We sell hand gauges to tube mills and machine shops. Their inspectors need an outside micrometer, 0 to 25 mm, that measures tube walls as readily as plain parts.

1. Range 0 to 25 mm, read by eye to 0.01 mm without power. Instrument error no more than 4 micrometres.
2. It measures the wall of a tube with a 12 mm bore, up to 10 mm in from the tube's end.
3. On sheet and plate it reaches 18 mm in from the edge.
4. The squeeze on the work is 5 to 15 N, whoever uses it.
5. The reading can be locked with one finger, using no more than 20 N and less than a quarter turn. It then holds against 0.2 N m on the measuring screw.
6. Our gauge standard applies. Thimble lines are at least 0.8 mm apart, and all scale lines are 0.08 to 0.20 mm wide. The reading edge stands at most 0.4 mm above the scale under it, with a bevel of 10 to 20 degrees. The spindle's sliding length is at least 59 HRC.
7. It is held in a bare hand for minutes at a time. The hand's warmth must not use up the permitted error.
8. It works indoors among oil and coolant mist. The user must be able to take the spindle out for cleaning without tools.
9. A tool room can take up 0.02 mm of wear in the measuring screw without new parts, and can trim small zero errors with a simple key.
10. At any setting it fits our case compartment, 175 x 65 x 28 mm. It weighs under 250 g.
11. We expect to sell 4,000 a year. It is a mid-priced tool: buyers pay for accuracy and long life, but not for luxury.

---

**What the faces see**

The working load is small, 5 to 15 N, but the error allowed is only 4 µm, so stiffness and alignment matter more than strength. The abuse case is a user who closes the faces by the thimble. I allow 0.3 N m. On an oily thread of 3.6 mm mean radius that thrusts 300 / (3.6 × 0.15) = about 560 N.

**Getting inside a 12 mm tube**

A flat 6.48 mm anvil in a 12 mm bore would rest on its rim, 0.95 mm short of the wall. A loose 5 mm ball on a flat anvil would cure that, but with this arm and anvil it makes a stack of 12.5 mm, which doesn't enter. So the anvil itself is domed, with a 5 mm radius, and touches any bore over 10 mm at one point.

Behind the crown there are 3.8 mm of anvil and 3.7 mm of arm. The arm's rear corners, 8 mm apart, would need only a 9.6 mm bore even if they were sharp. The arm flares only lower down, so a 12 mm tube slides more than 12 mm past the axis.

**A frame that barely opens**

The arm is weakest about 8 mm below the axis, where it is 4.3 x 8 mm. At 560 N the stress is 560 × 8 / 24.6 = 182 MPa, or nearer 195 with the rear edges rounded, which is about 0.6 of the yield of ductile iron. Between 8 and 12 N of squeeze the arm bends by only 0.3 µm more.

Aluminium would be lighter, but it expands differently from a steel spindle: 49 mm of frame warmed by 5 K would cost nearly 3 µm. Iron it is. The bow is 21.5 mm deep and 8 mm thick. A 12 mm bow would add about 30 g and use up most of the mass margin. The throat is 24 mm deep, and still 21.8 mm at the faces, where its corners are rounded.

**One sleeve for guide and nut**

The plain spindle and its thread must share an axis. Guide and nut could sit in separate seats in the frame, but then their errors add. Instead one inner sleeve is pressed through the whole 16.8 mm boss. It carries the nut at its rear and a guide bush at its front. The bush has a bond gap of 0.08 mm on diameter and is set on a mandrel screwed into the nut. Spindle play in the bush is 0.020 to 0.035 mm.

The thread is M7.5 x 0.5. It is 41.5 mm long on the spindle, which covers the 15.5 mm nut, the 25 mm stroke and 1 mm spare, so the nut is fully engaged at both ends. The 6.48 mm front passes the nut's 7.0 mm core, so the spindle screws right out at the rear for cleaning.

**Fifty lines round the thimble**

One turn is 0.5 mm, so 50 divisions read 0.01 mm. At the 15.5 mm reading edge they are 0.97 mm apart. The outer sleeve is 14.9 mm across, which puts the edge (15.5 - 14.9) / 2 = 0.3 mm above it. The bevel is 11 degrees. Lines are 90 degree vees, 0.07 mm deep and 0.14 mm wide. A 15.6 mm edge over a 14.8 mm sleeve, a 10 degree bevel and lines 0.2 mm wide would each sit right on a limit of the gauge standard, and ordinary scatter would put many pieces outside.

**The same squeeze from every hand**

A plain friction clutch loses a third of its torque if oil takes friction from 0.15 to 0.10. A 30 degree tooth ramp loses about a tenth. So the end knob drives through six face teeth, 0.35 mm high, held by a 2.4 N spring (0.77 N/mm × 3.1 mm). I estimate slip at 8 N mm. Allowing for the thread's lead, flank angle and drag, which the abuse sum leaves out, that gives 8 to 12 N at the faces.

The knob turns between its own thrust faces, and the toothed bush slides in a hexagon inside it. A push on the knob therefore doesn't load the teeth. Steep flanks drive the spindle back without slipping.

**Holding the reading**

A split ring round the spindle would lock it without a side push, but a 4 mm ring would take over a quarter of the guide's 13.8 mm. I use an M5 x 0.5 screw across the boss with a lever on it. A swing of 50 degrees advances it 0.07 mm, which closes the 0.06 mm gap and the spindle's play.

With 20 N at 13 mm, less 35 N mm of washer drag, about 225 N mm is left. At roughly 0.6 N mm per newton that presses with about 370 N. On two sides of the spindle, at a cautious friction of 0.12, it holds 370 × 3.24 × 2 × 0.12 = about 0.3 N m. That takes a push at the very tip; 10 mm out, it holds just over 0.2 N m. The price is that locking moves the spindle sideways within its play.

**Wear and zero**

The rear of the inner sleeve is slit into three fingers with a 1:10 cone outside. A brass nut advances 0.6 mm over the cone and closes the thread by 0.06 mm. It then meets a flange, with about 290 MPa in the fingers. But each cone may be 0.011 mm over or under size, so the closing can be anything from 0.038 to 0.082 mm. The latter gives 290 × 0.082 / 0.06 = about 395 MPa, near the yield of drawn free-cutting steel, so the cones need closer limits or matching in pairs.

For zero, the outer sleeve turns on the inner one with a pin spanner; 7.2 degrees correct 0.01 mm. Two leaf springs of about 135 N each hold it with an estimated 450 to 480 N mm. Larger errors are set by slackening the ratchet stem, which frees the thimble from its 1:2.5 taper.

**Keeping the hand's heat out**

A frame 3 K warmer than the spindle grows 49 × 11e-6 × 3 = 1.6 µm. ABS covers with 1.6 mm faces keep fingers off most of the bow, and recesses 1.8 mm deep leave air behind them. Pegs on one cover enter sockets on the other through the frame.

**Making 4,000 a year**

- **Frame:** sand cast with 1.5 degrees of draft and 1 to 1.5 mm of stock on the machined seats, then milled, bored and painted. Casting leaves far less to cut than a block would.
- **Covers:** injection moulded, with pegs along the pull.
- **Lever:** zinc die cast and chromed, since its tapered tail would be slow to mill.
- **Spindle and anvil:** 100Cr6, turned, tipped, hardened and ground. They need reliefs at the shoulders. The measuring thread is lapped after hardening.
- **Ratchet stem, toothed bush and clamp screw:** 16MnCr5, case hardened.
- **Sleeves, guide bush, thimble, taper nose, knob and ratchet screw:** turned from free-cutting steel. The outer sleeve, thimble, knob and ratchet screw are chromed. The wear nut is turned from brass.
- **Springs:** the leaf springs are stamped and the ratchet spring is coiled.
- **Bought:** carbide tip blanks, the M2.5 x 4 lever screw and the curved lever washer.

**Order of assembly**

1. Braze the tips on anvil and spindle; harden, grind and lap. Press the taper nose on the spindle.
2. Lay the leaf springs in the inner sleeve, slide the outer sleeve over them and press the unit into the frame.
3. Bond in the guide bush and anvil on the mandrel.
4. Fit the wear nut, screw in the spindle and set its play.
5. Fit clamp screw, washer, lever and lever screw.
6. Seat the thimble at zero. Screw in the assembled ratchet and tighten it to 0.4 N m.
7. Cement the covers together, trim zero and check with gauge blocks.

**Check against the brief**

1. Range and 0.01 mm reading: met. The 4 µm error is to be tested. It depends on lapping out an estimated 7.5 µm of lead error left by hardening.
2. Tube wall: met, from just over 10 mm bore, and more than 12 mm in at 12 mm bore.
3. Reach: met, 21.8 mm at the worst place.
4. Squeeze: estimated at 8 to 12 N by the end knob, to be tested. Closing by the thimble bypasses the ratchet and can reach 560 N, so "whoever uses it" is missed. A loose knurled sleeve that also drives through the ratchet must cover the thimble from its bevel back; its drag, its weight and ways to reach the stem's spanner hole and hold the thimble have to be worked out.
5. Lock: 50 degrees, met. Holding 0.3 N m at 20 N is an estimate, to be tested.
6. Line spacing: met, 0.97 mm. Line width (0.14 mm), edge height (0.3 mm, plus up to 0.03 mm of sleeve play) and bevel (11 degrees): met, with margin for scatter. The sleeve's gap inside the 15.1 mm thimble bore is only 0.1 mm, less the same play, and is to be checked for rubbing. Hardness: 60 HRC, except that the first 1 mm of steel behind the 1.2 mm tip is left soft to spare the braze. At full opening it ends 25 + 1.2 + 1 = 27.2 mm from the anvil, and the bush starts at 27.9 mm, so it must be checked that the soft length stays under 1.7 mm.
7. Hand warmth: to be tested.
8. Cleaning: met. There are no seals, so close fits and oil must keep dirt out, and nothing stops the spindle at full opening. Rust on the bare steel, and what coolant does to the ABS and its cement, have yet to be tried in the mist.
9. Wear: not shown. On the thread's flanks 0.06 mm of closing takes up 0.06 × tan 30° = 0.035 mm along the axis, but 0.038 mm takes up only 0.022 mm, and the new thread's own play comes off that. The cones' limits must be worked out from that play. Zero trim: met.
10. Size: met, 158 x 57 x 24 mm at full opening. Mass: estimated at 200 to 220 g, to be weighed.
11. Volume: the processes suit 4,000 a year. Price: not costed. Long life: open until thread and ratchet have had a wear test.

One nuisance remains: the lock holds less than the stem's 0.4 N m, so the thimble must be held by hand while the stem is tightened or loosened.

The model below still has the fixed grip. The loose sleeve holds up its release, since point 4 depends on it.

design.py (build123d, millimetres) builds the pieces and their assembly, and ends with product, the parts list, where each made piece names the folder of its shop programs. Its other words: bodies: what moves as one, the first standing still; joins: how the copies of a body hold; joints: a tree, each at 0 in the pose drawn; holds_by: the pair that keeps a setting, or hand, or load; flexible: thin and springy; stops: copies that meet at the end of a range; followers: pushed along until they touch; springs: their two ends; order: each copy with the way it comes from, and how far; show: about six seconds of the product at work; stands: false if it is held, hung or bolted down; comes_out: pulls right out; bends: pressed aside as the other moves; yearly: how many are made in a year; spec: the ratings, loads, sizes and flows of such a product; tolerances: datums, sizes and fits that matter, by piece.

FILE: design.py
"""Outside micrometer, 0 to 25 mm, with a domed anvil, a lever lock and a ratchet stop."""

from math import degrees, radians, sin, sqrt, tan

from build123d import *


# Measuring screw. x runs along the spindle from the crown of the anvil, y up from its axis.
RANGE, READING, PITCH, DIVISIONS = 25, 5, 0.5, 50
GUIDE_D, GUIDE_PLAY, PLAY = 6.5, 0.02, 0.03
SPINDLE_D = GUIDE_D - GUIDE_PLAY
SCREW_D, SCREW_FROM, SCREW_TO, ROOT_D = 7.5, 47, 88.5, 6.2  # M7.5 x 0.5; the plain length passes the nut's core with 0.5 to spare
COLLAR_D, COLLAR_FROM, NOSE_AT, NOSE_PRESS = 7.8, 89.8, 90.6, 0.02
TIP_T, DOME_R, DOME_RIM = 1.2, 5, 0.3
CENTRE_D, BRAZE = 2, 0.05  # a pip on each tip fills the centre hole under it and centres it for brazing
DOME_H = DOME_R - sqrt(DOME_R**2 - SPINDLE_D**2 / 4)
ANVIL_H = 3.8
HEAD_H = ANVIL_H - DOME_H - DOME_RIM
SHANK_D, SHANK_L, SHANK_BOND = 4, 3.5, 0.05
LEAD, RELIEF, NICK_W, NICK_DEEP = 0.3, 1.1, 0.8, 0.2  # lead-in chamfer, thread relief, relief under a shoulder

# Frame. The slim arm bears 560 N at 0.6 of yield, which is 0.3 N m on the thimble; the ratchet keeps it to about 9 N.
FRAME_T, DRAFT, EDGE_R, STOCK = 8, 1.5, 1, 1.5
ARM_X, ARM_BACK, THROAT, THROAT_R = -ANVIL_H, -7.5, 24, 10
ARM_NECK, ARM_SHOULDER, BOSS_WAIST = (-8.1, -11.2, 11), (-14.9, -16.4, 4), (44.5, -12, 10)  # corners of the outline: x, y, radius
BOSS_D, BOSS_FROM, BOSS_TO, BOSS_BLEND = 15.8, 28.7, 45.5, 2
PANEL_W, PANEL_DEEP = 10, 1.8  # the recess under each cover

# The inner sleeve's spigot runs right through the boss and carries the guide bush, whose bond gap lets it line up with the nut.
SPIGOT_D, SPIGOT_L, SPIGOT_PRESS = 11, BOSS_TO - BOSS_FROM, 0.03
FLANGE_D, FLANGE_T = 11, 0.8
BUSH_D, BUSH_L, BUSH_BOND, BUSH_SEAT = 8.5, 13, 0.08, 13.5

# Heat covers
COVER_LEFT, COVER_RIGHT, COVER_TOP, COVER_LOW, COVER_R = -18, 47, -20.5, -47.5, 22.5
NOTCH_FROM, NOTCH_TO, NOTCH_DEEP, NOTCH_R, CORNER_R = -4, 27.6, 5.5, 9, 2.2
WALL, RIM, COVER_EDGE, INSIDE_R, COVER_DRAFT, SEAM, RIM_GAP = 1.6, 1.2, 0.6, 0.4, 3, 0.2, 0.8
PEGS, PEG_D, PEG_L, SOCKET_D, SOCKET_L, PEG_HOLE, CEMENT = [(-2, -34), (31, -34)], 2.5, 6, 4.8, 7, 5, 0.1
INSET = RIM + RIM_GAP

# Inner sleeve, measured from the boss. The wear nut meets the flange after 0.6, having taken up 0.06 of play at 290 MPa in the fingers.
BARREL_D, BARREL_L, CLEAR_D, NUT_L = 13, 43, 7.7, 15.5
RIB_D, RIB_TO = 14.6, 30.6  # the flange behind the outer sleeve
WEAR_D, WEAR_TO, WEAR_NUT_D, WEAR_NUT_AT, WEAR_TAP = 10, 36, 13.5, 31.2, 7  # M10 x 0.5
CONE_D, CONE_END_D, CONE_L = 9.3, 9.05, 2.5
SLITS, SLIT_W, SAW_D, SAW_AT, SAW_OFF = 3, 0.5, 20, 35, 12.5
KEY_W, KEY_DEEP, KEY_L = 1.6, 1, 2  # spanner notches, which the thimble uncovers with 11 of thread still engaged
SEATS, SEAT_AT, SEAT_FLOOR, SEAT_R, SEAT_PLAY = (90, 180), 14, 4.85, 1.3, 0.4  # the sleeve springs' recesses
LEAF_L, LEAF_W, LEAF_T, LEAF_FREE = 18, 6, 0.76, 0.54  # the last is the bow when free; each presses with 135 N
LEAF_BOW = sqrt(BARREL_D**2 - LEAF_W**2) / 2 - SEAT_FLOOR - LEAF_T

# Outer sleeve, measured from its front face. It is shut in between boss and flange, and turns at 480 N mm, by spanner, to set the zero.
SLEEVE_D, SLEEVE_L, SLEEVE_GAP, ZERO_AT = 14.9, 29.5, 0.03, 3.2
RIB_AT = SLEEVE_L + 2 * SLEEVE_GAP
TICK_DEEP, TICK_FROM, TICK_SHORT, TICK_LONG = 0.07, 4, 19, 27  # a 90 degree vee; degrees from the index line
SPANNER_D, SPANNER_SINK, SPANNER_DEEP, SPANNER_TURN, SPANNER_AT = 1.6, 1.9, 1.8, -21, 1.7

# Thimble, measured from its reading edge
THIMBLE_D, THIMBLE_L, THIMBLE_BORE, EDGE_D, BEVEL = 17.6, 49.7, 15.1, 15.5, 11
BEVEL_L = (THIMBLE_D - EDGE_D) / 2 / tan(radians(BEVEL))
GRIP_D, GRIP_FROM, GRIP_TO, CAP_D = 18.2, 25.5, 47.5, 16.4
GRIP_KNURL = GRIP_D, GRIP_FROM, GRIP_TO, 50, 11, 0.25  # diameter, from, to, diamonds round and along, depth
LINE_SHORT, LINE_LONG = 3.1, 5.1
NOSE_D, NOSE_L, NOSE_LAND, TAPER, FLOOR_T = 14.8, 5, 1, 1 / 2.5, 2.1  # the taper lets go when the stem is slackened
TAPER_END_D = 13
ZERO_X = BOSS_TO + SLEEVE_GAP + ZERO_AT
TAPER_END = NOSE_AT + NOSE_LAND + (NOSE_D - TAPER_END_D) / TAPER - ZERO_X
SPINDLE_L = NOSE_AT + NOSE_L - 0.2

# Ratchet, measured from the thimble's end. It slips at about 8 N mm, which is 8 to 12 N between the faces.
# The knob only turns; the toothed bush slides in its hexagon, so that a push on the knob doesn't load the teeth.
NECK_D, NECK_L, SKIRT_D, SKIRT_L, KNOB_D, KNOB_L, KNOB_GAP = 8.6, 2.9, 8.4, 3.3, 9.5, 13.9, 0.1
KNOB_KNURL = KNOB_D, SKIRT_L + 0.4, KNOB_L - 0.6, 40, 8, 0.2
STEM_D, STEM_PITCH, STEM_L, STEM_RELIEF, STEM_TAP, STEM_HOLE = 4, 0.7, 8, 1.6, 6.5, 4.2  # M4
HUB_D, HUB_TO, RECESS_D, RECESS_DEEP = 6.5, 7.1, 4.8, 0.9
TEETH, TOOTH_H, TOOTH_GAP, RAMP, BACKLASH = 6, 0.35, 1.45, 30, 6
RING_D, RING_L, RING_STEP, RING_BORE, RING_LIFT = 6.3, 4.4, 1.8, 3.6, 0.6
CUP_D, HEAD_D, PIN_D, HEX_AF, HEX_PLAY = 7.5, 7.35, 3.4, 5.5, 0.12
COIL_D, COIL_WIRE, COIL_TURNS, COIL_L, COIL_FREE = 5.2, 0.4, 3, 3.7, 6.8
SMALL_D, SMALL_PITCH, SMALL_L, SMALL_RELIEF, SMALL_TAP = 2.5, 0.45, 3.8, 1.1, 4.5  # M2.5
SLOT_W, SLOT_DEEP = 1.2, 1
RING_AT = HUB_TO - TOOTH_H
KNOB_AT = NECK_L + KNOB_GAP
HEAD_AT = RING_AT + RING_L + COIL_L
PIN_L, HEAD_L = HEAD_AT - (HUB_TO - RECESS_DEEP), KNOB_AT + KNOB_L - HEAD_AT
HEX_FROM, HEX_TO = RING_AT + RING_STEP + RING_LIFT - KNOB_AT, HEAD_AT - KNOB_GAP - KNOB_AT

# Lock, measured toward the front from the spindle's axis. The swing drives the point 0.07 in; 20 N on the tail give 370 N on the spindle.
# The lever is pressed on a straight knurl, at any angle. A stud under it runs in a slot beside the pad, whose end stops it when open.
LOCK_X, PAD_D, PAD_BLEND, LEVER_REST = 37, 9, 0.6, 2
PAD_AT, PAD_STOCK, LEVER_AT, SWING = 9.6, 1, 10.2, 50
CLAMP_D, POINT_D, POINT_L, POINT_HOLE, SPIGOT_HOLE, POINT_GAP = 5, 3, 2.4, 3.8, 4.5, 0.06  # M5 x 0.5
SPLINE_D, SPLINE_PRESS, SPLINE_L, SPLINE_UNDER, SPLINE_TAP, WEB_T = 4.2, 0.05, 2, 0.7, 4, 0.8
WASHER_D, WASHER_BORE, WASHER_T, WASHER_FREE = 8.2, 4.4, 0.3, 0.85  # its 35 N give the lever about 35 N mm of drag
EYE_D, EYE_H, WELL_D, TAIL_UNDER = 7.8, 3.8, 5.3, 0.3
TAIL = [(3, 2.15, 1.85, 3.5), (5, 2.1, 1.6, 3.45), (7, 1.9, 1.15, 3.25), (9, 1.6, 0.55, 2.9),  # reach, half widths at foot and top, height
        (11, 1.1, 0.2, 2.35), (12.4, 0.6, 0.15, 1.8), (13, 0.25, 0.1, 1.3)]
STUD_D, STUD_L, STUD_R, STUD_TURN = 2, 2, 5.5, -98
LOBE_W, LOBE_R, TRACK_W, TRACK_DEEP, TRACK_ARC = 4, 6.5, 2.4, 1.5, 70
POINT_AT = SPINDLE_D / 2 + POINT_GAP
TRACK_END = LEVER_REST + STUD_TURN - degrees((TRACK_W - STUD_D) / 2 / STUD_R)


def rounded(*corners):
    """A face through corners (x, y, radius)."""
    with BuildSketch() as outline:
        Polygon(*[corner[:2] for corner in corners])
        for x, y, radius in corners:
            if radius:
                fillet(outline.vertices().sort_by_distance((x, y))[0], radius)
    return outline.sketch


def drafted(plan, height, angle=DRAFT):
    """A plan raised from the parting at z = 0, with draft on its walls."""
    with BuildPart() as block:
        extrude(plan, amount=height)
        draft(block.faces() - block.faces().filter_by(Plane.XY), Plane.XY, angle)
    return block.part


def bowed(plan, thick, bow):
    """A spring blank of this plan, arched along x, that stands on its ends at z = 0."""
    span, wide, _ = plan.bounding_box().size
    radius = span**2 / 8 / bow + bow / 2
    with BuildPart() as spring:
        with BuildSketch(Plane.XZ):
            with Locations((0, bow - radius)):
                Circle(radius + thick)
                Circle(radius, mode=Mode.SUBTRACT)
        extrude(amount=wide, both=True)
        extrude(plan, amount=wide, both=True, mode=Mode.INTERSECT)
    return spring.part


def make_casting():
    """The frame as cast, parted at z = 0, with stock in the throat, on the end of the boss and on the lock's pad."""
    left, right, low, top = COVER_LEFT + INSET, COVER_RIGHT - INSET, COVER_LOW + INSET, BOSS_D
    arm, boss, end, floor = ARM_X + STOCK, BOSS_FROM - STOCK, BOSS_TO + STOCK, STOCK - THROAT
    plan = rounded((ARM_BACK, top, 0), (ARM_BACK, 0, 20), ARM_NECK, ARM_SHOULDER, (left, COVER_TOP, 6),
                   (left, low, COVER_R - INSET), (right, low, COVER_R - INSET), (right, COVER_TOP, 20), BOSS_WAIST, (end, -5.5, 4),
                   (end, top, 0), (boss, top, 0), (boss, floor, THROAT_R - STOCK), (arm, floor, THROAT_R - STOCK), (arm, top, 0))
    middle = Plane.YZ.offset((ARM_X + BOSS_FROM) / 2)
    with BuildPart() as casting:
        for round_d, reach in ((FRAME_T, -40), (BOSS_D, 40)):
            with BuildSketch(middle) as side:
                Circle(round_d / 2)
                Rectangle(-COVER_LOW, FRAME_T, align=(Align.MAX, Align.CENTER))
                if round_d > FRAME_T:
                    fillet(side.vertices().filter_by_position(Axis.X, -round_d / 2, -1), BOSS_BLEND)
            extrude(amount=reach)
        add(drafted(plan, BOSS_D), mode=Mode.INTERSECT)
        flanks = casting.faces().filter_by(lambda f: abs(f.normal_at().Z - sin(radians(DRAFT))) < 1e-3)
        tops = [f for f in casting.faces() if f not in flanks and f.center().Z > 0]
        fillet([e for f in flanks for e in f.edges() if any(e in t.edges() for t in tops)], EDGE_R)
        with BuildSketch(Plane.XY.offset(FRAME_T / 2)):
            with Locations((Vector(PEGS[0]) + PEGS[1]) / 2):
                SlotCenterToCenter(PEGS[1][0] - PEGS[0][0], PANEL_W)
        extrude(amount=-PANEL_DEEP, taper=30, mode=Mode.SUBTRACT)
        mirror(about=Plane.XY)
        with BuildSketch(Plane.XY.offset(FRAME_T / 2)) as pad:
            with Locations((LOCK_X, 0)):
                Circle(PAD_D / 2)
            with Locations((LOCK_X, -LOBE_R / 2)):
                SlotOverall(LOBE_R, LOBE_W, rotation=90)
            fillet(pad.vertices().filter_by_position(Axis.Y, 0.2 - PAD_D / 2, -1), PAD_BLEND + 0.1)
        extrude(amount=PAD_AT + PAD_STOCK - FRAME_T / 2, taper=DRAFT)
        fillet(casting.edges(Select.NEW), PAD_BLEND)
    return casting.part


def make_frame():
    with BuildPart() as frame:
        add(make_casting())
        throat = rounded((ARM_X, BOSS_D, 0), (ARM_X, -THROAT, THROAT_R), (BOSS_FROM, -THROAT, THROAT_R), (BOSS_FROM, BOSS_D, 0))
        extrude(throat, amount=BOSS_D, both=True, mode=Mode.SUBTRACT)
        split(bisect_by=Plane.YZ.offset(BOSS_TO), keep=Keep.BOTTOM)
        with Locations(Plane.YZ.offset(BOSS_TO)):
            CounterSinkHole(SPIGOT_D / 2, SPIGOT_D / 2 + LEAD, depth=SPIGOT_L, counter_sink_angle=90)
            Hole(SHANK_D / 2)
        split(bisect_by=Plane.XY.offset(PAD_AT), keep=Keep.BOTTOM)
        with Locations((LOCK_X, 0, PAD_AT)):
            Hole(CLAMP_D / 2, depth=PAD_AT)
        with BuildSketch(Plane.XY.offset(PAD_AT)):
            SlotArc(CenterArc((LOCK_X, 0), STUD_R, TRACK_END, -TRACK_ARC, mode=Mode.PRIVATE), TRACK_W)
        extrude(amount=-TRACK_DEEP, mode=Mode.SUBTRACT)
        with Locations(*PEGS):
            Hole(PEG_HOLE / 2)
    return frame.part


def cover_room():
    """What a cover leaves free for the frame."""
    left, right, low = COVER_LEFT + RIM, COVER_RIGHT - RIM, COVER_LOW + RIM
    plan = rounded((left, -15, 0), (left, low, COVER_R - RIM), (right, low, COVER_R - RIM), (right, -15, 0))
    with BuildPart() as room:
        add(drafted(plan, FRAME_T / 2, COVER_DRAFT))
        fillet(room.faces().sort_by(Axis.Z)[-1].edges(), INSIDE_R)
    return room.part


def cover_shell():
    """A cover on the front side of the frame, with its rim round the frame's back."""
    dip = COVER_TOP - NOTCH_DEEP
    plan = rounded((COVER_LEFT, COVER_TOP, CORNER_R), (COVER_LEFT, COVER_LOW, COVER_R), (COVER_RIGHT, COVER_LOW, COVER_R),
                   (COVER_RIGHT, COVER_TOP, CORNER_R), (NOTCH_TO, COVER_TOP, CORNER_R), (NOTCH_TO - NOTCH_DEEP, dip, NOTCH_R),
                   (NOTCH_FROM + NOTCH_DEEP, dip, NOTCH_R), (NOTCH_FROM, COVER_TOP, CORNER_R))
    with BuildPart() as shell:
        add(Pos(Z=SEAM / 2) * drafted(plan, (FRAME_T - SEAM) / 2 + WALL, COVER_DRAFT))
        fillet(shell.faces().sort_by(Axis.Z)[-1].edges(), COVER_EDGE)
        add(cover_room(), mode=Mode.SUBTRACT)
    return shell.part


def peg_roots(cover):
    return [edge for face in cover.faces().filter_by(Plane.XY) for wire in face.inner_wires() for edge in wire.edges()]


def make_front_cover():
    with BuildPart() as cover:
        add(cover_shell())
        with BuildSketch(Plane.XY.offset(FRAME_T / 2)):
            with Locations(*PEGS):
                Circle(PEG_D / 2)
        extrude(amount=-PEG_L, taper=0.5)
        fillet(peg_roots(cover), INSIDE_R)
    return cover.part


def make_back_cover():
    with BuildPart() as cover:
        add(cover_shell().mirror(Plane.XY))
        with BuildSketch(Plane.XY.offset(-FRAME_T / 2)):
            with Locations(*PEGS):
                Circle(SOCKET_D / 2)
        extrude(amount=SOCKET_L, taper=0.5)
        fillet(peg_roots(cover), INSIDE_R)
        with BuildSketch(Plane.XY.offset(SOCKET_L - FRAME_T / 2)):
            with Locations(*PEGS):
                Circle(PEG_D / 2 + CEMENT)
        extrude(amount=-SOCKET_L, taper=0.5, mode=Mode.SUBTRACT)
    return cover.part


def make_anvil():
    shank, head = (SHANK_D - SHANK_BOND) / 2, SPINDLE_D / 2
    with BuildPart() as anvil:
        with BuildSketch(Plane.XZ):
            Polygon((0, -SHANK_L), (shank - LEAD, -SHANK_L), (shank, LEAD - SHANK_L), (shank, -NICK_W), (shank - NICK_DEEP, -NICK_W),
                    (shank - NICK_DEEP, 0), (head, 0), (head, HEAD_H), (CENTRE_D / 2, HEAD_H), (0, HEAD_H - CENTRE_D / 2))
        revolve(axis=Axis.Z)
    return anvil.part


def make_anvil_tip():
    """As ground on the anvil."""
    pip, back = CENTRE_D / 2 - BRAZE, HEAD_H - ANVIL_H
    with BuildPart() as tip:
        with BuildSketch(Plane.XZ):
            with BuildLine():
                Polyline((0, 0), (0, back - pip), (pip, back), (SPINDLE_D / 2, back), (SPINDLE_D / 2, -DOME_H))
                RadiusArc((0, 0), (SPINDLE_D / 2, -DOME_H), DOME_R)
            make_face()
        revolve(axis=Axis.Z)
    return tip.part


def make_spindle_tip():
    """As ground on the spindle."""
    pip, rim = CENTRE_D / 2 - BRAZE, SPINDLE_D / 2
    with BuildPart() as tip:
        with BuildSketch(Plane.XZ):
            Polygon((0, 0), (rim - 0.1, 0), (rim, 0.1), (rim, TIP_T), (pip, TIP_T), (0, TIP_T + pip))
        revolve(axis=Axis.Z)
    return tip.part


def cross_hole(d, at):
    """The way of the clamp screw's point through one wall of a round piece."""
    return Solid.make_cylinder(d / 2, SPIGOT_D, Plane((0, 0, at), z_dir=(1, 0, 0)))


def make_guide_bush():
    bore, seat, flange = GUIDE_D / 2, (BUSH_D - BUSH_BOND) / 2, FLANGE_D / 2
    with BuildPart() as bush:
        with BuildSketch(Plane.XZ):
            Polygon((bore, -FLANGE_T), (flange - LEAD, -FLANGE_T), (flange, LEAD - FLANGE_T), (flange, 0), (seat, 0),
                    (seat, BUSH_L - LEAD), (seat - LEAD, BUSH_L), (bore + LEAD, BUSH_L), (bore, BUSH_L - LEAD))
        revolve(axis=Axis.Z)
        add(cross_hole(POINT_HOLE, LOCK_X - BOSS_FROM), mode=Mode.SUBTRACT)
    return bush.part


def make_inner_sleeve():
    spigot, barrel, rib, wear, root = (SPIGOT_D + SPIGOT_PRESS) / 2, BARREL_D / 2 - PLAY, RIB_D / 2, WEAR_D / 2, CONE_D / 2
    seat, clear, seat_end, nut_at = BUSH_D / 2, CLEAR_D / 2, BUSH_SEAT - SPIGOT_L, BARREL_L - NUT_L
    with BuildPart() as sleeve:
        with BuildSketch(Plane.XZ):
            Polygon((seat + LEAD, -SPIGOT_L), (spigot - 0.2, -SPIGOT_L), (spigot, 0.6 - SPIGOT_L), (spigot, -NICK_W),
                    (spigot - NICK_DEEP, -NICK_W), (spigot - NICK_DEEP, 0), (barrel, 0), (barrel, RIB_AT), (rib, RIB_AT), (rib, RIB_TO),
                    (root, RIB_TO), (root, RIB_TO + RELIEF), (wear, RIB_TO + RELIEF), (wear, WEAR_TO), (root, WEAR_TO + wear - root),
                    (root, BARREL_L - CONE_L), (CONE_END_D / 2, BARREL_L), (SCREW_D / 2, BARREL_L), (SCREW_D / 2, nut_at), (clear, nut_at),
                    (clear, seat_end + seat - clear), (seat, seat_end), (seat, LEAD - SPIGOT_L))
        revolve(axis=Axis.Z)
        with BuildSketch(Plane.XZ):
            with Locations((SAW_OFF, SAW_AT + SAW_D / 2)):
                SlotCenterToCenter(SAW_D, SAW_D, rotation=90)
        slit = extrude(amount=SLIT_W / 2, both=True, mode=Mode.PRIVATE)
        with PolarLocations(0, SLITS):
            add(slit, mode=Mode.SUBTRACT)
        with BuildSketch(*[Plane.YZ.rotated((0, 0, turn)).offset(SEAT_FLOOR) for turn in SEATS]):
            with Locations((0, SEAT_AT)):
                RectangleRounded(LEAF_W + SEAT_PLAY, LEAF_L + SEAT_PLAY, SEAT_R)
        extrude(amount=BARREL_D, mode=Mode.SUBTRACT)
        add(cross_hole(SPIGOT_HOLE, LOCK_X - BOSS_TO), mode=Mode.SUBTRACT)
    return sleeve.part


def make_wear_nut():
    length, core = BARREL_L - WEAR_NUT_AT, (WEAR_D - PITCH) / 2
    with BuildPart() as nut:
        with BuildSketch(Plane.XZ):
            Polygon((WEAR_D / 2, 0), (WEAR_NUT_D / 2, 0), (WEAR_NUT_D / 2, length), (CONE_END_D / 2, length),
                    (CONE_D / 2, length - CONE_L), (core, length - CONE_L - 0.2), (core, WEAR_TAP), (WEAR_D / 2, WEAR_TAP))
        revolve(axis=Axis.Z)
        chamfer(nut.edges().filter_by(GeomType.CIRCLE).group_by(SortBy.RADIUS)[-1], LEAD)
        with BuildSketch():
            with PolarLocations(WEAR_NUT_D / 2, 2):
                SlotOverall(2 * KEY_DEEP, KEY_W)
        extrude(amount=KEY_L, mode=Mode.SUBTRACT)
    return nut.part


def make_sleeve_spring():
    return bowed(RectangleRounded(LEAF_L, LEAF_W, SEAT_R), LEAF_T, LEAF_BOW)


def vee():
    """The section of an engraved line, its point toward -x."""
    return Face(Wire.make_polygon([(-TICK_DEEP, 0), (TICK_DEEP, -2 * TICK_DEEP), (TICK_DEEP, 2 * TICK_DEEP)]))

def sleeve_ticks():
    """Place, start and end angle of each tick: millimetres below the index line, halves above it."""
    whole = [(ZERO_AT + k, TICK_FROM, TICK_SHORT if k % 5 else TICK_LONG) for k in range(RANGE + 1)]
    return whole + [(ZERO_AT + k + PITCH, -TICK_SHORT, -TICK_FROM) for k in range(RANGE)]

def make_outer_sleeve():
    with BuildPart() as sleeve:
        with BuildSketch():
            Circle(SLEEVE_D / 2)
            Circle(BARREL_D / 2, mode=Mode.SUBTRACT)
        extrude(amount=SLEEVE_L)
        circles = sleeve.edges().filter_by(GeomType.CIRCLE).group_by(SortBy.RADIUS)
        chamfer(circles[0], LEAD)
        extrude(Pos(SLEEVE_D / 2, 0) * vee(), amount=ZERO_AT + RANGE + 1, dir=(0, 0, 1), mode=Mode.SUBTRACT)
        ticks = [Solid.revolve(Rot(Z=start) * Pos(SLEEVE_D / 2, 0, at) * Rot(X=90) * vee(), end - start, Axis.Z) for at, start, end in sleeve_ticks()]
        add(ticks, mode=Mode.SUBTRACT)
        with Locations(Plane.YZ.offset(-SLEEVE_D / 2) * Pos(0, SPANNER_AT)):
            Hole(SPANNER_D / 2, depth=SLEEVE_D / 2)
    return sleeve.part


def make_spindle():
    plain, screw, root, collar, tail = SPINDLE_D / 2, SCREW_D / 2, ROOT_D / 2, COLLAR_D / 2, (GUIDE_D + NOSE_PRESS) / 2
    with BuildPart() as spindle:
        with BuildSketch(Plane.XZ):
            Polygon((0, TIP_T + CENTRE_D / 2), (CENTRE_D / 2, TIP_T), (plain, TIP_T), (plain, SCREW_FROM - RELIEF), (root, SCREW_FROM - RELIEF),
                    (root, SCREW_FROM), (screw, SCREW_FROM + screw - root), (screw, SCREW_TO), (root, SCREW_TO), (root, COLLAR_FROM), (collar, COLLAR_FROM),
                    (collar, NOSE_AT), (tail - NICK_DEEP, NOSE_AT), (tail - NICK_DEEP, NOSE_AT + NICK_W), (tail, NOSE_AT + NICK_W),
                    (tail, SPINDLE_L - 0.6), (tail - 0.2, SPINDLE_L), (0, SPINDLE_L))
        revolve(axis=Axis.Z)
        with Locations((0, 0, SPINDLE_L)):
            CounterBoreHole((STEM_D - STEM_PITCH) / 2, STEM_D / 2, STEM_TAP, depth=STEM_TAP + 2 * STEM_PITCH)
    return spindle.part


def make_taper_nose():
    with BuildPart() as nose:
        with BuildSketch(Plane.XZ):
            Polygon((GUIDE_D / 2, 0), (NOSE_D / 2, 0), (NOSE_D / 2, NOSE_LAND), ((NOSE_D - TAPER * (NOSE_L - NOSE_LAND)) / 2, NOSE_L), (GUIDE_D / 2, NOSE_L))
        revolve(axis=Axis.Z)
        chamfer(nose.faces().filter_by(Plane.XY).edges(), 0.15)
    return nose.part


def knurl(d, start, end, around, along, deep):
    """A band of diamonds that runs out to its root at both ends."""
    rows, columns = 2 * along, 2 * around

    def corner(k, row):
        crest = (k + row) % 2 == 0 and 0 < row < rows
        return Vector(d / 2 - deep * (not crest), 0, start + (end - start) * row / rows).rotate(Axis.Z, 360 * k / columns)

    facets = [[corner(k, row) for k in range(columns)] for row in (0, rows)]
    for k in range(columns):
        for row in range(rows):
            a, b, c, e = corner(k, row), corner(k + 1, row), corner(k + 1, row + 1), corner(k, row + 1)
            facets += [(a, b, c), (a, c, e)] if (k + row) % 2 else [(a, b, e), (b, c, e)]
    return Solid(Shell([Face(Wire.make_polygon(facet)) for facet in facets]))


def thimble_blank():
    bore, body, floor = THIMBLE_BORE / 2, THIMBLE_D / 2, THIMBLE_L - FLOOR_T
    with BuildPart() as blank:
        with BuildSketch(Plane.XZ):
            Polygon((bore, 0), (EDGE_D / 2, 0), (body, BEVEL_L), (body, GRIP_TO), (CAP_D / 2, GRIP_TO + 0.2), (CAP_D / 2, GRIP_TO + 0.5),
                    (NECK_D / 2, THIMBLE_L), (STEM_HOLE / 2, THIMBLE_L), (STEM_HOLE / 2, floor), (TAPER_END_D / 2, floor),
                    (TAPER_END_D / 2, TAPER_END), (bore, TAPER_END - (THIMBLE_BORE - TAPER_END_D) / TAPER))
        revolve(axis=Axis.Z)
    return blank.part


def make_thimble():
    line, way = Pos(EDGE_D / 2, 0) * Rot(Y=BEVEL) * Pos(Z=-1) * vee(), Vector(0, 0, 1).rotate(Axis.Y, BEVEL)
    lines = [Rot(Z=360 * k / DIVISIONS) * Solid.extrude(line, way * (1 + (LINE_SHORT if k % 5 else LINE_LONG))) for k in range(DIVISIONS)]
    grip = knurl(*GRIP_KNURL) - Solid.make_cylinder(CAP_D / 2, THIMBLE_L)
    with BuildPart() as thimble:
        add(thimble_blank())
        add(lines, mode=Mode.SUBTRACT)
        add(grip)
    return thimble.part


def tooth_space():
    """The space before one face tooth, under z = 0: a steep flank on the x axis, a floor and a ramp."""
    ramp_top = TOOTH_GAP + TOOTH_H / tan(radians(RAMP))
    with BuildPart() as space:
        with BuildSketch(Plane.YZ):
            Polygon((0, 0), (-ramp_top, 0), (-TOOTH_GAP, -TOOTH_H), (0, -TOOTH_H))
        extrude(amount=CUP_D, dir=(1, 0, 0))
    return space.part


def make_ratchet_stem():
    screw, root, hub = STEM_D / 2, STEM_D / 2 - 0.65 * STEM_PITCH, HUB_D / 2 - PLAY
    space = tooth_space()
    with BuildPart() as stem:
        with BuildSketch(Plane.XZ):
            Polygon((0, -STEM_L), (root, -STEM_L), (screw, screw - root - STEM_L), (screw, -STEM_RELIEF), (root, -STEM_RELIEF), (root, 0), (NECK_D / 2, 0),
                    (NECK_D / 2, NECK_L - 0.15), (NECK_D / 2 - 0.15, NECK_L), (hub, NECK_L), (hub, HUB_TO), (0, HUB_TO))
        revolve(axis=Axis.Z)
        with Locations((0, 0, HUB_TO)):
            CounterBoreHole(SMALL_D / 2, RECESS_D / 2, RECESS_DEEP, depth=RECESS_DEEP + SMALL_TAP)
            Hole((SMALL_D - SMALL_PITCH) / 2, depth=RECESS_DEEP + SMALL_TAP + 2 * SMALL_PITCH)
            with PolarLocations(0, TEETH):
                add(space, mode=Mode.SUBTRACT)
        with Locations(Rot(Z=SPANNER_TURN) * Pos(NECK_D / 2, 0, NECK_L / 2) * Rot(Y=90)):
            CounterSinkHole(SPANNER_D / 2, SPANNER_SINK / 2, depth=SPANNER_DEEP, counter_sink_angle=90)
    return stem.part


def make_toothed_bush():
    space = tooth_space()
    with BuildPart() as bush:
        with BuildSketch():
            Circle(RING_D / 2)
        extrude(amount=-RING_STEP)
        with BuildSketch():
            RegularPolygon((HEX_AF - HEX_PLAY) / 2, 6, major_radius=False)
        extrude(amount=-RING_L)
        CounterBoreHole(RING_BORE / 2, RECESS_D / 2, RECESS_DEEP)
        with PolarLocations(0, TEETH):
            add(space, mode=Mode.SUBTRACT)
    return bush.part


def knob_blank():
    d, start, end, *_, deep = KNOB_KNURL
    hub, key, cup, skirt, body = HUB_D / 2, HEX_AF / 2, CUP_D / 2, SKIRT_D / 2, d / 2 - deep - 0.04
    with BuildPart() as blank:
        with BuildSketch(Plane.XZ):
            Polygon((hub + 0.2, 0), (skirt, 0), (skirt, SKIRT_L), (body, start), (body, end), (cup + 0.4, KNOB_L), (cup + 0.15, KNOB_L),
                    (cup, KNOB_L - 0.4), (cup, HEX_TO), (key, HEX_TO), (key, HEX_FROM), (hub, HEX_FROM), (hub, 0.2))
        revolve(axis=Axis.Z)
    return blank.part


def make_ratchet_knob():
    grip = knurl(*KNOB_KNURL) - Solid.make_cylinder(SKIRT_D / 2, KNOB_L)
    with BuildPart() as knob:
        add(knob_blank())
        with BuildSketch():
            RegularPolygon(HEX_AF / 2, 6, major_radius=False)
        extrude(amount=KNOB_L, mode=Mode.SUBTRACT)
        add(grip)
    return knob.part


def make_ratchet_spring():
    with BuildPart() as coil:
        with BuildSketch():
            Circle(COIL_D / 2)
            Circle(COIL_D / 2 - COIL_WIRE, mode=Mode.SUBTRACT)
        extrude(amount=COIL_L)
    return coil.part


def make_ratchet_screw():
    screw, root, pin, head, top = SMALL_D / 2, SMALL_D / 2 - 0.65 * SMALL_PITCH, PIN_D / 2, HEAD_D / 2, PIN_L + HEAD_L
    with BuildPart() as part:
        with BuildSketch(Plane.XZ):
            Polygon((0, -SMALL_L), (root, -SMALL_L), (screw, screw - root - SMALL_L), (screw, -SMALL_RELIEF), (root, -SMALL_RELIEF), (root, 0),
                    (pin, 0), (pin, PIN_L), (head - 0.15, PIN_L), (head, PIN_L + 0.15), (head, top - LEAD), (head - LEAD, top), (0, top))
        revolve(axis=Axis.Z)
        with Locations((0, 0, top)):
            Box(CUP_D, SLOT_W, 2 * SLOT_DEEP, mode=Mode.SUBTRACT)
    return part.part


def make_clamp_screw():
    """z = 0 is the underside of the lever."""
    screw, point, spline, tip = CLAMP_D / 2, POINT_D / 2, SPLINE_D / 2, POINT_AT - LEVER_AT
    with BuildPart() as clamp:
        with BuildSketch(Plane.XZ):
            Polygon((0, tip), (point - 0.2, tip), (point, tip + 0.2), (point, tip + POINT_L), (screw - LEAD, tip + POINT_L),
                    (screw, tip + POINT_L + LEAD), (screw, -SPLINE_UNDER), (spline, -SPLINE_UNDER), (spline, SPLINE_L - LEAD),
                    (spline - 0.15, SPLINE_L), (0, SPLINE_L))
        revolve(axis=Axis.Z)
        with Locations((0, 0, SPLINE_L)):
            CounterBoreHole((SMALL_D - SMALL_PITCH) / 2, SMALL_D / 2, SPLINE_TAP, depth=SPLINE_TAP + 1.6 * SMALL_PITCH)
    return clamp.part


def make_lever_washer():
    """Drawn free, 0.25 into the lever."""
    return bowed(Circle(WASHER_D / 2) - Circle(WASHER_BORE / 2), WASHER_T, WASHER_FREE - WASHER_T)


def make_lever():
    with BuildPart() as lever:
        with BuildSketch(Plane.XY.offset(TAIL_UNDER)) as waist:
            Circle(EYE_D / 2)
        extrude(amount=EYE_H - TAIL_UNDER, taper=DRAFT)
        extrude(waist.sketch, amount=-TAIL_UNDER, taper=DRAFT)
        fillet(lever.edges().sort_by(Axis.Z)[-1], 0.5)
        for reach, foot, top, high in TAIL:
            with BuildSketch(Plane.XZ.offset(reach)):
                with BuildLine():
                    for side in (-1, 1):
                        Bezier((side * foot, TAIL_UNDER), (side * (foot - 0.08), high - 0.6), (side * top, high))
                    Line((-foot, TAIL_UNDER), (foot, TAIL_UNDER))
                    Line((-top, high), (top, high))
                make_face()
        loft()
        with BuildSketch(Plane.XY.offset(TAIL_UNDER)):
            with PolarLocations(STUD_R, 1, STUD_TURN):
                Circle(STUD_D / 2)
        extrude(amount=-STUD_L, taper=0.5)
        Hole((SPLINE_D - SPLINE_PRESS) / 2, depth=SPLINE_L)
        with Locations((0, 0, EYE_H)):
            CounterBoreHole(SMALL_D / 2 + 0.1, WELL_D / 2, EYE_H - SPLINE_L - WEB_T)
        chamfer(lever.edges(Select.LAST).sort_by(Axis.Z)[-1], 0.4)
    return lever.part


def make_lever_screw():
    """ISO 7045 M2.5 x 4."""
    with BuildPart() as screw:
        with BuildSketch(Plane.XZ):
            with BuildLine():
                Polyline((0, 2.1), (0, -4), (SMALL_D / 2, -4), (SMALL_D / 2, 0), (2.5, 0), (2.5, 1.2))
                RadiusArc((0, 2.1), (2.5, 1.2), 4)
            make_face()
        revolve(axis=Axis.Z)
        with BuildSketch(Plane.XY.offset(2.1)):
            Rectangle(2.8, 0.8)
            Rectangle(0.8, 2.8)
        extrude(amount=-1.4, taper=10, mode=Mode.SUBTRACT)
    return screw.part


HEIGHT = -COVER_LOW
UPRIGHT = Pos(Z=HEIGHT) * Rot(X=90)
LOCK = UPRIGHT * Pos(LOCK_X, 0, LEVER_AT) * Rot(Z=LEVER_REST)
END_X = READING + ZERO_X + THIMBLE_L


def on_axis(x):
    """A round piece's z along the spindle, its x toward the front."""
    return Pos(x, 0, HEIGHT) * Rot(Y=90) * Rot(Z=-90)


if __name__ == "__main__":
    leaf = make_sleeve_spring()
    assembly = Compound(children=[
        UPRIGHT * make_frame(),  # Frame-1
        UPRIGHT * make_front_cover(),  # Front cover-1
        UPRIGHT * make_back_cover(),  # Back cover-1
        on_axis(ARM_X) * make_anvil(),  # Anvil-1
        on_axis(0) * make_anvil_tip(),  # Anvil tip-1
        on_axis(BOSS_FROM) * make_guide_bush(),  # Guide bush-1
        on_axis(BOSS_TO) * make_inner_sleeve(),  # Inner sleeve-1
        *[on_axis(BOSS_TO + SEAT_AT) * Rot(Z=turn) * Pos(X=SEAT_FLOOR) * Rot(Y=90) * leaf for turn in SEATS],  # Sleeve spring
        on_axis(BOSS_TO + SLEEVE_GAP) * make_outer_sleeve(),  # Outer sleeve-1
        on_axis(BOSS_TO + WEAR_NUT_AT) * make_wear_nut(),  # Wear nut-1
        on_axis(READING) * make_spindle(),  # Spindle-1
        on_axis(READING) * make_spindle_tip(),  # Spindle tip-1
        on_axis(READING + NOSE_AT) * make_taper_nose(),  # Taper nose-1
        on_axis(READING + ZERO_X) * make_thimble(),  # Thimble-1
        on_axis(END_X) * make_ratchet_stem(),  # Ratchet stem-1
        on_axis(END_X + KNOB_AT) * Rot(Z=-BACKLASH / 2) * make_ratchet_knob(),  # Ratchet knob-1
        on_axis(END_X + RING_AT) * Rot(Z=-BACKLASH / 2) * Rot(X=180) * make_toothed_bush(),  # Toothed bush-1
        on_axis(END_X + RING_AT + RING_L) * make_ratchet_spring(),  # Ratchet spring-1
        on_axis(END_X + HUB_TO - RECESS_DEEP) * make_ratchet_screw(),  # Ratchet screw-1
        LOCK * make_clamp_screw(),  # Clamp screw-1
        LOCK * Pos(Z=PAD_AT - LEVER_AT) * make_lever_washer(),  # Lever washer-1
        LOCK * make_lever(),  # Lever-1
        LOCK * Pos(Z=SPLINE_L + WEB_T) * Rot(Z=20) * make_lever_screw(),  # Lever screw-1
    ])


def made(name, material, finish, *threads, **more):
    return {name: {"folder": name.lower().replace(" ", "_"), "material": material, "finish": finish, "threads": list(threads), **more}}


def thread(male, d, pitch, start, end, x=0):
    return {"male": male, "d": d, "pitch": pitch, "from": [x, 0, start], "to": [x, 0, end]}


def ground(d, z, **more):
    return {"at": [d / 2, 0, z], "size": "h5", **more}


def face(x, z, band=0.02):
    return {"at": [x, 0, z], "place": band}


def put(copy, way, travel):
    return {"put": [copy], "from": way, "travel": travel}


FREE_CUTTING, CASE_STEEL, BEARING_STEEL = "free-cutting steel 11SMnPb30", "case-hardening steel 16MnCr5", "bearing steel 100Cr6"
RIGHT, LEFT, FRONT, BACK, BELOW = [1, 0, 0], [-1, 0, 0], [0, -1, 0], [0, 1, 0], [0, 0, -1]
CENTRE = [0, 0, HEIGHT]
CLOSED, OPEN, OFF = (360 * (gap - READING) / PITCH for gap in (0, RANGE, BOSS_TO + BARREL_L - SCREW_FROM + 1))
COIL_X = END_X + RING_AT + RING_L
CONE_MID_R, CONE_MID_AT = (CONE_D + CONE_END_D) / 4, BARREL_L - CONE_L / 2  # where the wear nut's cone and its seat are gauged

product = {
    "name": "Outside micrometer 0-25 mm with domed anvil",
    "yearly": 4000,
    "pieces": {
        **made("Frame", "ductile iron", "#3f9688 paint", thread(False, CLAMP_D, PITCH, SPIGOT_D / 2, PAD_AT, LOCK_X)),
        **made("Front cover", "ABS", "#2a2a2a plastic"),
        **made("Back cover", "ABS", "#2a2a2a plastic"),
        **made("Anvil", BEARING_STEEL, "steel"),
        **made("Guide bush", FREE_CUTTING, "blackened steel"),
        **made("Inner sleeve", FREE_CUTTING, "steel", thread(False, SCREW_D, PITCH, BARREL_L - NUT_L, BARREL_L),
               thread(True, WEAR_D, PITCH, RIB_TO + RELIEF, WEAR_TO)),
        **made("Sleeve spring", "spring steel", "steel", flexible=True),
        **made("Outer sleeve", FREE_CUTTING, "satin chrome"),
        **made("Wear nut", "brass C360", "brass", thread(False, WEAR_D, PITCH, 0, WEAR_TAP)),
        **made("Spindle", BEARING_STEEL, "steel", thread(True, SCREW_D, PITCH, SCREW_FROM, SCREW_TO),
               thread(False, STEM_D, STEM_PITCH, SPINDLE_L - STEM_TAP, SPINDLE_L)),
        **made("Taper nose", FREE_CUTTING, "steel"),
        **made("Thimble", FREE_CUTTING, "satin chrome"),
        **made("Ratchet stem", CASE_STEEL, "satin chrome", thread(True, STEM_D, STEM_PITCH, -STEM_L, -STEM_RELIEF),
               thread(False, SMALL_D, SMALL_PITCH, HUB_TO - RECESS_DEEP - SMALL_TAP, HUB_TO - RECESS_DEEP)),
        **made("Ratchet knob", FREE_CUTTING, "satin chrome"),
        **made("Toothed bush", CASE_STEEL, "steel"),
        **made("Ratchet spring", "spring steel", "steel"),
        **made("Ratchet screw", FREE_CUTTING, "satin chrome", thread(True, SMALL_D, SMALL_PITCH, -SMALL_L, -SMALL_RELIEF)),
        **made("Clamp screw", CASE_STEEL, "steel", thread(True, CLAMP_D, PITCH, POINT_AT - LEVER_AT + POINT_L, -SPLINE_UNDER),
               thread(False, SMALL_D, SMALL_PITCH, SPLINE_L - SPLINE_TAP, SPLINE_L)),
        **made("Lever", "zinc", "chrome"),
        "Anvil tip": {"bought": "sintered carbide blank 6.7 x 1.6, domed R5, with centring pip", "material": "tungsten carbide", "finish": "steel", "grams": 0.5},
        "Spindle tip": {"bought": "sintered carbide blank 6.7 x 1.3, flat, with centring pip", "material": "tungsten carbide", "finish": "dark steel", "grams": 0.6},
        "Lever screw": {"bought": "ISO7045 M2.5x4", "finish": "blackened steel"},
        "Lever washer": {"bought": "curved spring washer 4.4 x 8.2 x 0.3, 0.85 high, 35 N at 0.6", "material": "spring steel", "finish": "blackened steel",
                         "grams": 0.09, "flexible": True},
    },
    "bodies": {
        "frame": ["Frame-1"],
        "sleeve": ["Outer sleeve-1"],
        "spindle": ["Spindle-1", "Spindle tip-1", "Taper nose-1", "Thimble-1", "Ratchet stem-1", "Ratchet screw-1", "Ratchet spring-1"],
        "knob": ["Ratchet knob-1"],
        "ring": ["Toothed bush-1"],
        "lock": ["Clamp screw-1", "Lever-1", "Lever screw-1"],
    },
    "joins": [
        ["Anvil tip-1", "Anvil-1", "braze"], ["Spindle tip-1", "Spindle-1", "braze"],  # with copper, before hardening and grinding
        ["Inner sleeve-1", "Frame-1", "press"], ["Taper nose-1", "Spindle-1", "press"], ["Lever-1", "Clamp screw-1", "press"],
        ["Guide bush-1", "Inner sleeve-1", "glue"], ["Anvil-1", "Frame-1", "glue"],  # retaining compound; each seats on its shoulder
        ["Front cover-1", "Back cover-1", "glue"],
    ],
    "joints": [
        {"name": "measure", "type": "screw", "on": "frame", "moves": "spindle", "at": CENTRE, "axis": RIGHT, "pitch": PITCH, "range": [CLOSED, OFF], "comes_out": True},
        # The knob clicks round without end on closing, and drives on opening
        {"name": "ratchet", "type": "hinge", "on": "spindle", "moves": "knob", "at": CENTRE, "axis": RIGHT, "range": [-360, 0]},
        {"name": "click", "type": "slide", "on": "knob", "moves": "ring", "at": CENTRE, "axis": RIGHT, "range": [0, RING_LIFT]},
        {"name": "lock", "type": "screw", "on": "frame", "moves": "lock", "at": [LOCK_X, 0, HEIGHT], "axis": BACK, "pitch": PITCH, "range": [0, SWING],
         "holds_by": ["Lever washer-1", "Lever-1"]},
        {"name": "zero", "type": "hinge", "on": "frame", "moves": "sleeve", "at": CENTRE, "axis": RIGHT, "holds_by": ["Sleeve spring-1", "Outer sleeve-1"]},
    ],
    "stops": [
        {"joint": "measure", "at": CLOSED, "between": ["Spindle tip-1", "Anvil tip-1"]},
        {"joint": "lock", "at": 0, "between": ["Lever-1", "Frame-1"]},
        {"joint": "lock", "at": SWING, "between": ["Clamp screw-1", "Spindle-1"]},
    ],
    "followers": [{"joint": "click", "between": ["Toothed bush-1", "Ratchet stem-1"], "toward": -1}],
    "springs": [{"copy": "Ratchet spring-1", "from": ["ring", [COIL_X, 0, HEIGHT]], "to": ["spindle", [COIL_X + COIL_L, 0, HEIGHT]]}],
    "bends": [["Lever washer-1", "Lever-1"]],

    "order": [
        {"group": "anvil", "steps": [{"put": ["Anvil-1"]}, put("Anvil tip-1", RIGHT, 5)]},
        {"group": "tipped", "steps": [{"put": ["Spindle-1"]}, put("Spindle tip-1", LEFT, 5)]},
        {"group": "spindle", "steps": [{"put": ["@tipped"]}, put("Taper nose-1", RIGHT, 10)]},
        {"group": "barrel", "steps": [{"put": ["Inner sleeve-1"]}, put("Sleeve spring-1", BELOW, 10), put("Sleeve spring-2", BACK, 10), put("Outer sleeve-1", LEFT, 50)]},
        {"put": ["Frame-1"]},
        put("@barrel", RIGHT, 20),  # pressed by its flange; a blade in the front slit keeps its cross hole under the lock
        put("Guide bush-1", LEFT, 14),  # cured on a 6.495 mandrel that is screwed into the nut, with a pin through the lock's hole
        put("@anvil", RIGHT, 6),  # centred by a cup on the same mandrel
        put("Wear nut-1", RIGHT, 14),  # left slack
        put("@spindle", RIGHT, 85),  # then the wear nut, which stands with the frame, is turned until the play is gone
        put("Clamp screw-1", FRONT, 10),  # until it touches the spindle
        put("Lever washer-1", FRONT, 5),
        put("Lever-1", FRONT, 8),  # in its locked place, then turned back to the stop
        put("Lever screw-1", FRONT, 8),  # with thread lock
        put("Thimble-1", RIGHT, 50),  # at zero, with the faces closed
        {"group": "ratchet", "steps": [
            {"put": ["Ratchet stem-1"]},
            {"group": "knob", "steps": [{"put": ["Ratchet knob-1"]}, put("Toothed bush-1", LEFT, 10)]},
            put("@knob", RIGHT, 8), put("Ratchet spring-1", RIGHT, 10), put("Ratchet screw-1", RIGHT, 18)]},
        put("@ratchet", RIGHT, 14),  # finger tight, then 0.4 N m by its spanner hole, with the faces open and the spindle locked
        put("Back cover-1", BACK, 12),
        put("Front cover-1", FRONT, 12),
    ],

    "show": [
        {"move": {"measure": OPEN}, "seconds": 2},
        {"move": {"measure": CLOSED}, "seconds": 2.5},
        {"move": {"ratchet": -180}, "seconds": 1, "steady": True},
        {"move": {"lock": SWING}, "seconds": 0.7},
    ],
    "stands": False,
    # With the faces closed, these put the thimble's edge on the zero tick within 0.08 (0.2 if all add up).
    # The nose's land and the thimble's bore are cut in one pass with their cones, and gauge them.
    "tolerances": {
        "Frame": {"datums": [[ARM_X, -5, 0]], "features": [{"at": [BOSS_TO - 2, 0, 0], "size": "H6"}, face(BOSS_TO, 7, 0.03)]},
        "Anvil": {"features": [ground(SHANK_D - SHANK_BOND, -SHANK_L / 2)]},
        "Guide bush": {"features": [{"at": [0, 0, BUSH_L / 4], "size": "H6"}]},
        "Inner sleeve": {"datums": [[6, 0, 0]], "features": [ground(SPIGOT_D + SPIGOT_PRESS, -2), face(7, RIB_AT),
                                                               {"at": [-CONE_MID_R, 0, CONE_MID_AT], "size": "js8"}]},
        "Wear nut": {"features": [{"at": [-CONE_MID_R, 0, CONE_MID_AT - WEAR_NUT_AT], "size": "JS8"}]},
        "Outer sleeve": {"datums": [[7, 0, 0]], "features": [face(-7, SLEEVE_L)]},
        "Spindle": {"datums": [[2, 0, TIP_T], [SPINDLE_D / 2, 0, RANGE]],
                    "features": [ground(SPINDLE_D, RANGE, ra=0.2), ground(GUIDE_D + NOSE_PRESS, NOSE_AT + NOSE_L / 2), face(3.6, NOSE_AT),
                                 {"at": [SCREW_D / 2, 0, 60], "position": 0.008, "ra": 0.2}]},
        "Taper nose": {"datums": [[5, 0, 0]], "features": [{"at": [0, 0, NOSE_L / 2], "size": "H6"}, face(5, NOSE_L),
                                                            {"at": [NOSE_D / 2, 0, NOSE_LAND / 2], "size": "js7"}]},
        "Thimble": {"features": [{"at": [THIMBLE_BORE / 2, 0, GRIP_FROM], "size": "JS8"}]},
    },
    "spec": {
        "size": [139, 24, 56], "grams": 200,  # 24 over the lever screw
        "loads": [{"on": "Anvil tip-1", "newtons": 15, "way": LEFT}, {"joint": "lock", "newtons": 20}],
    },
}
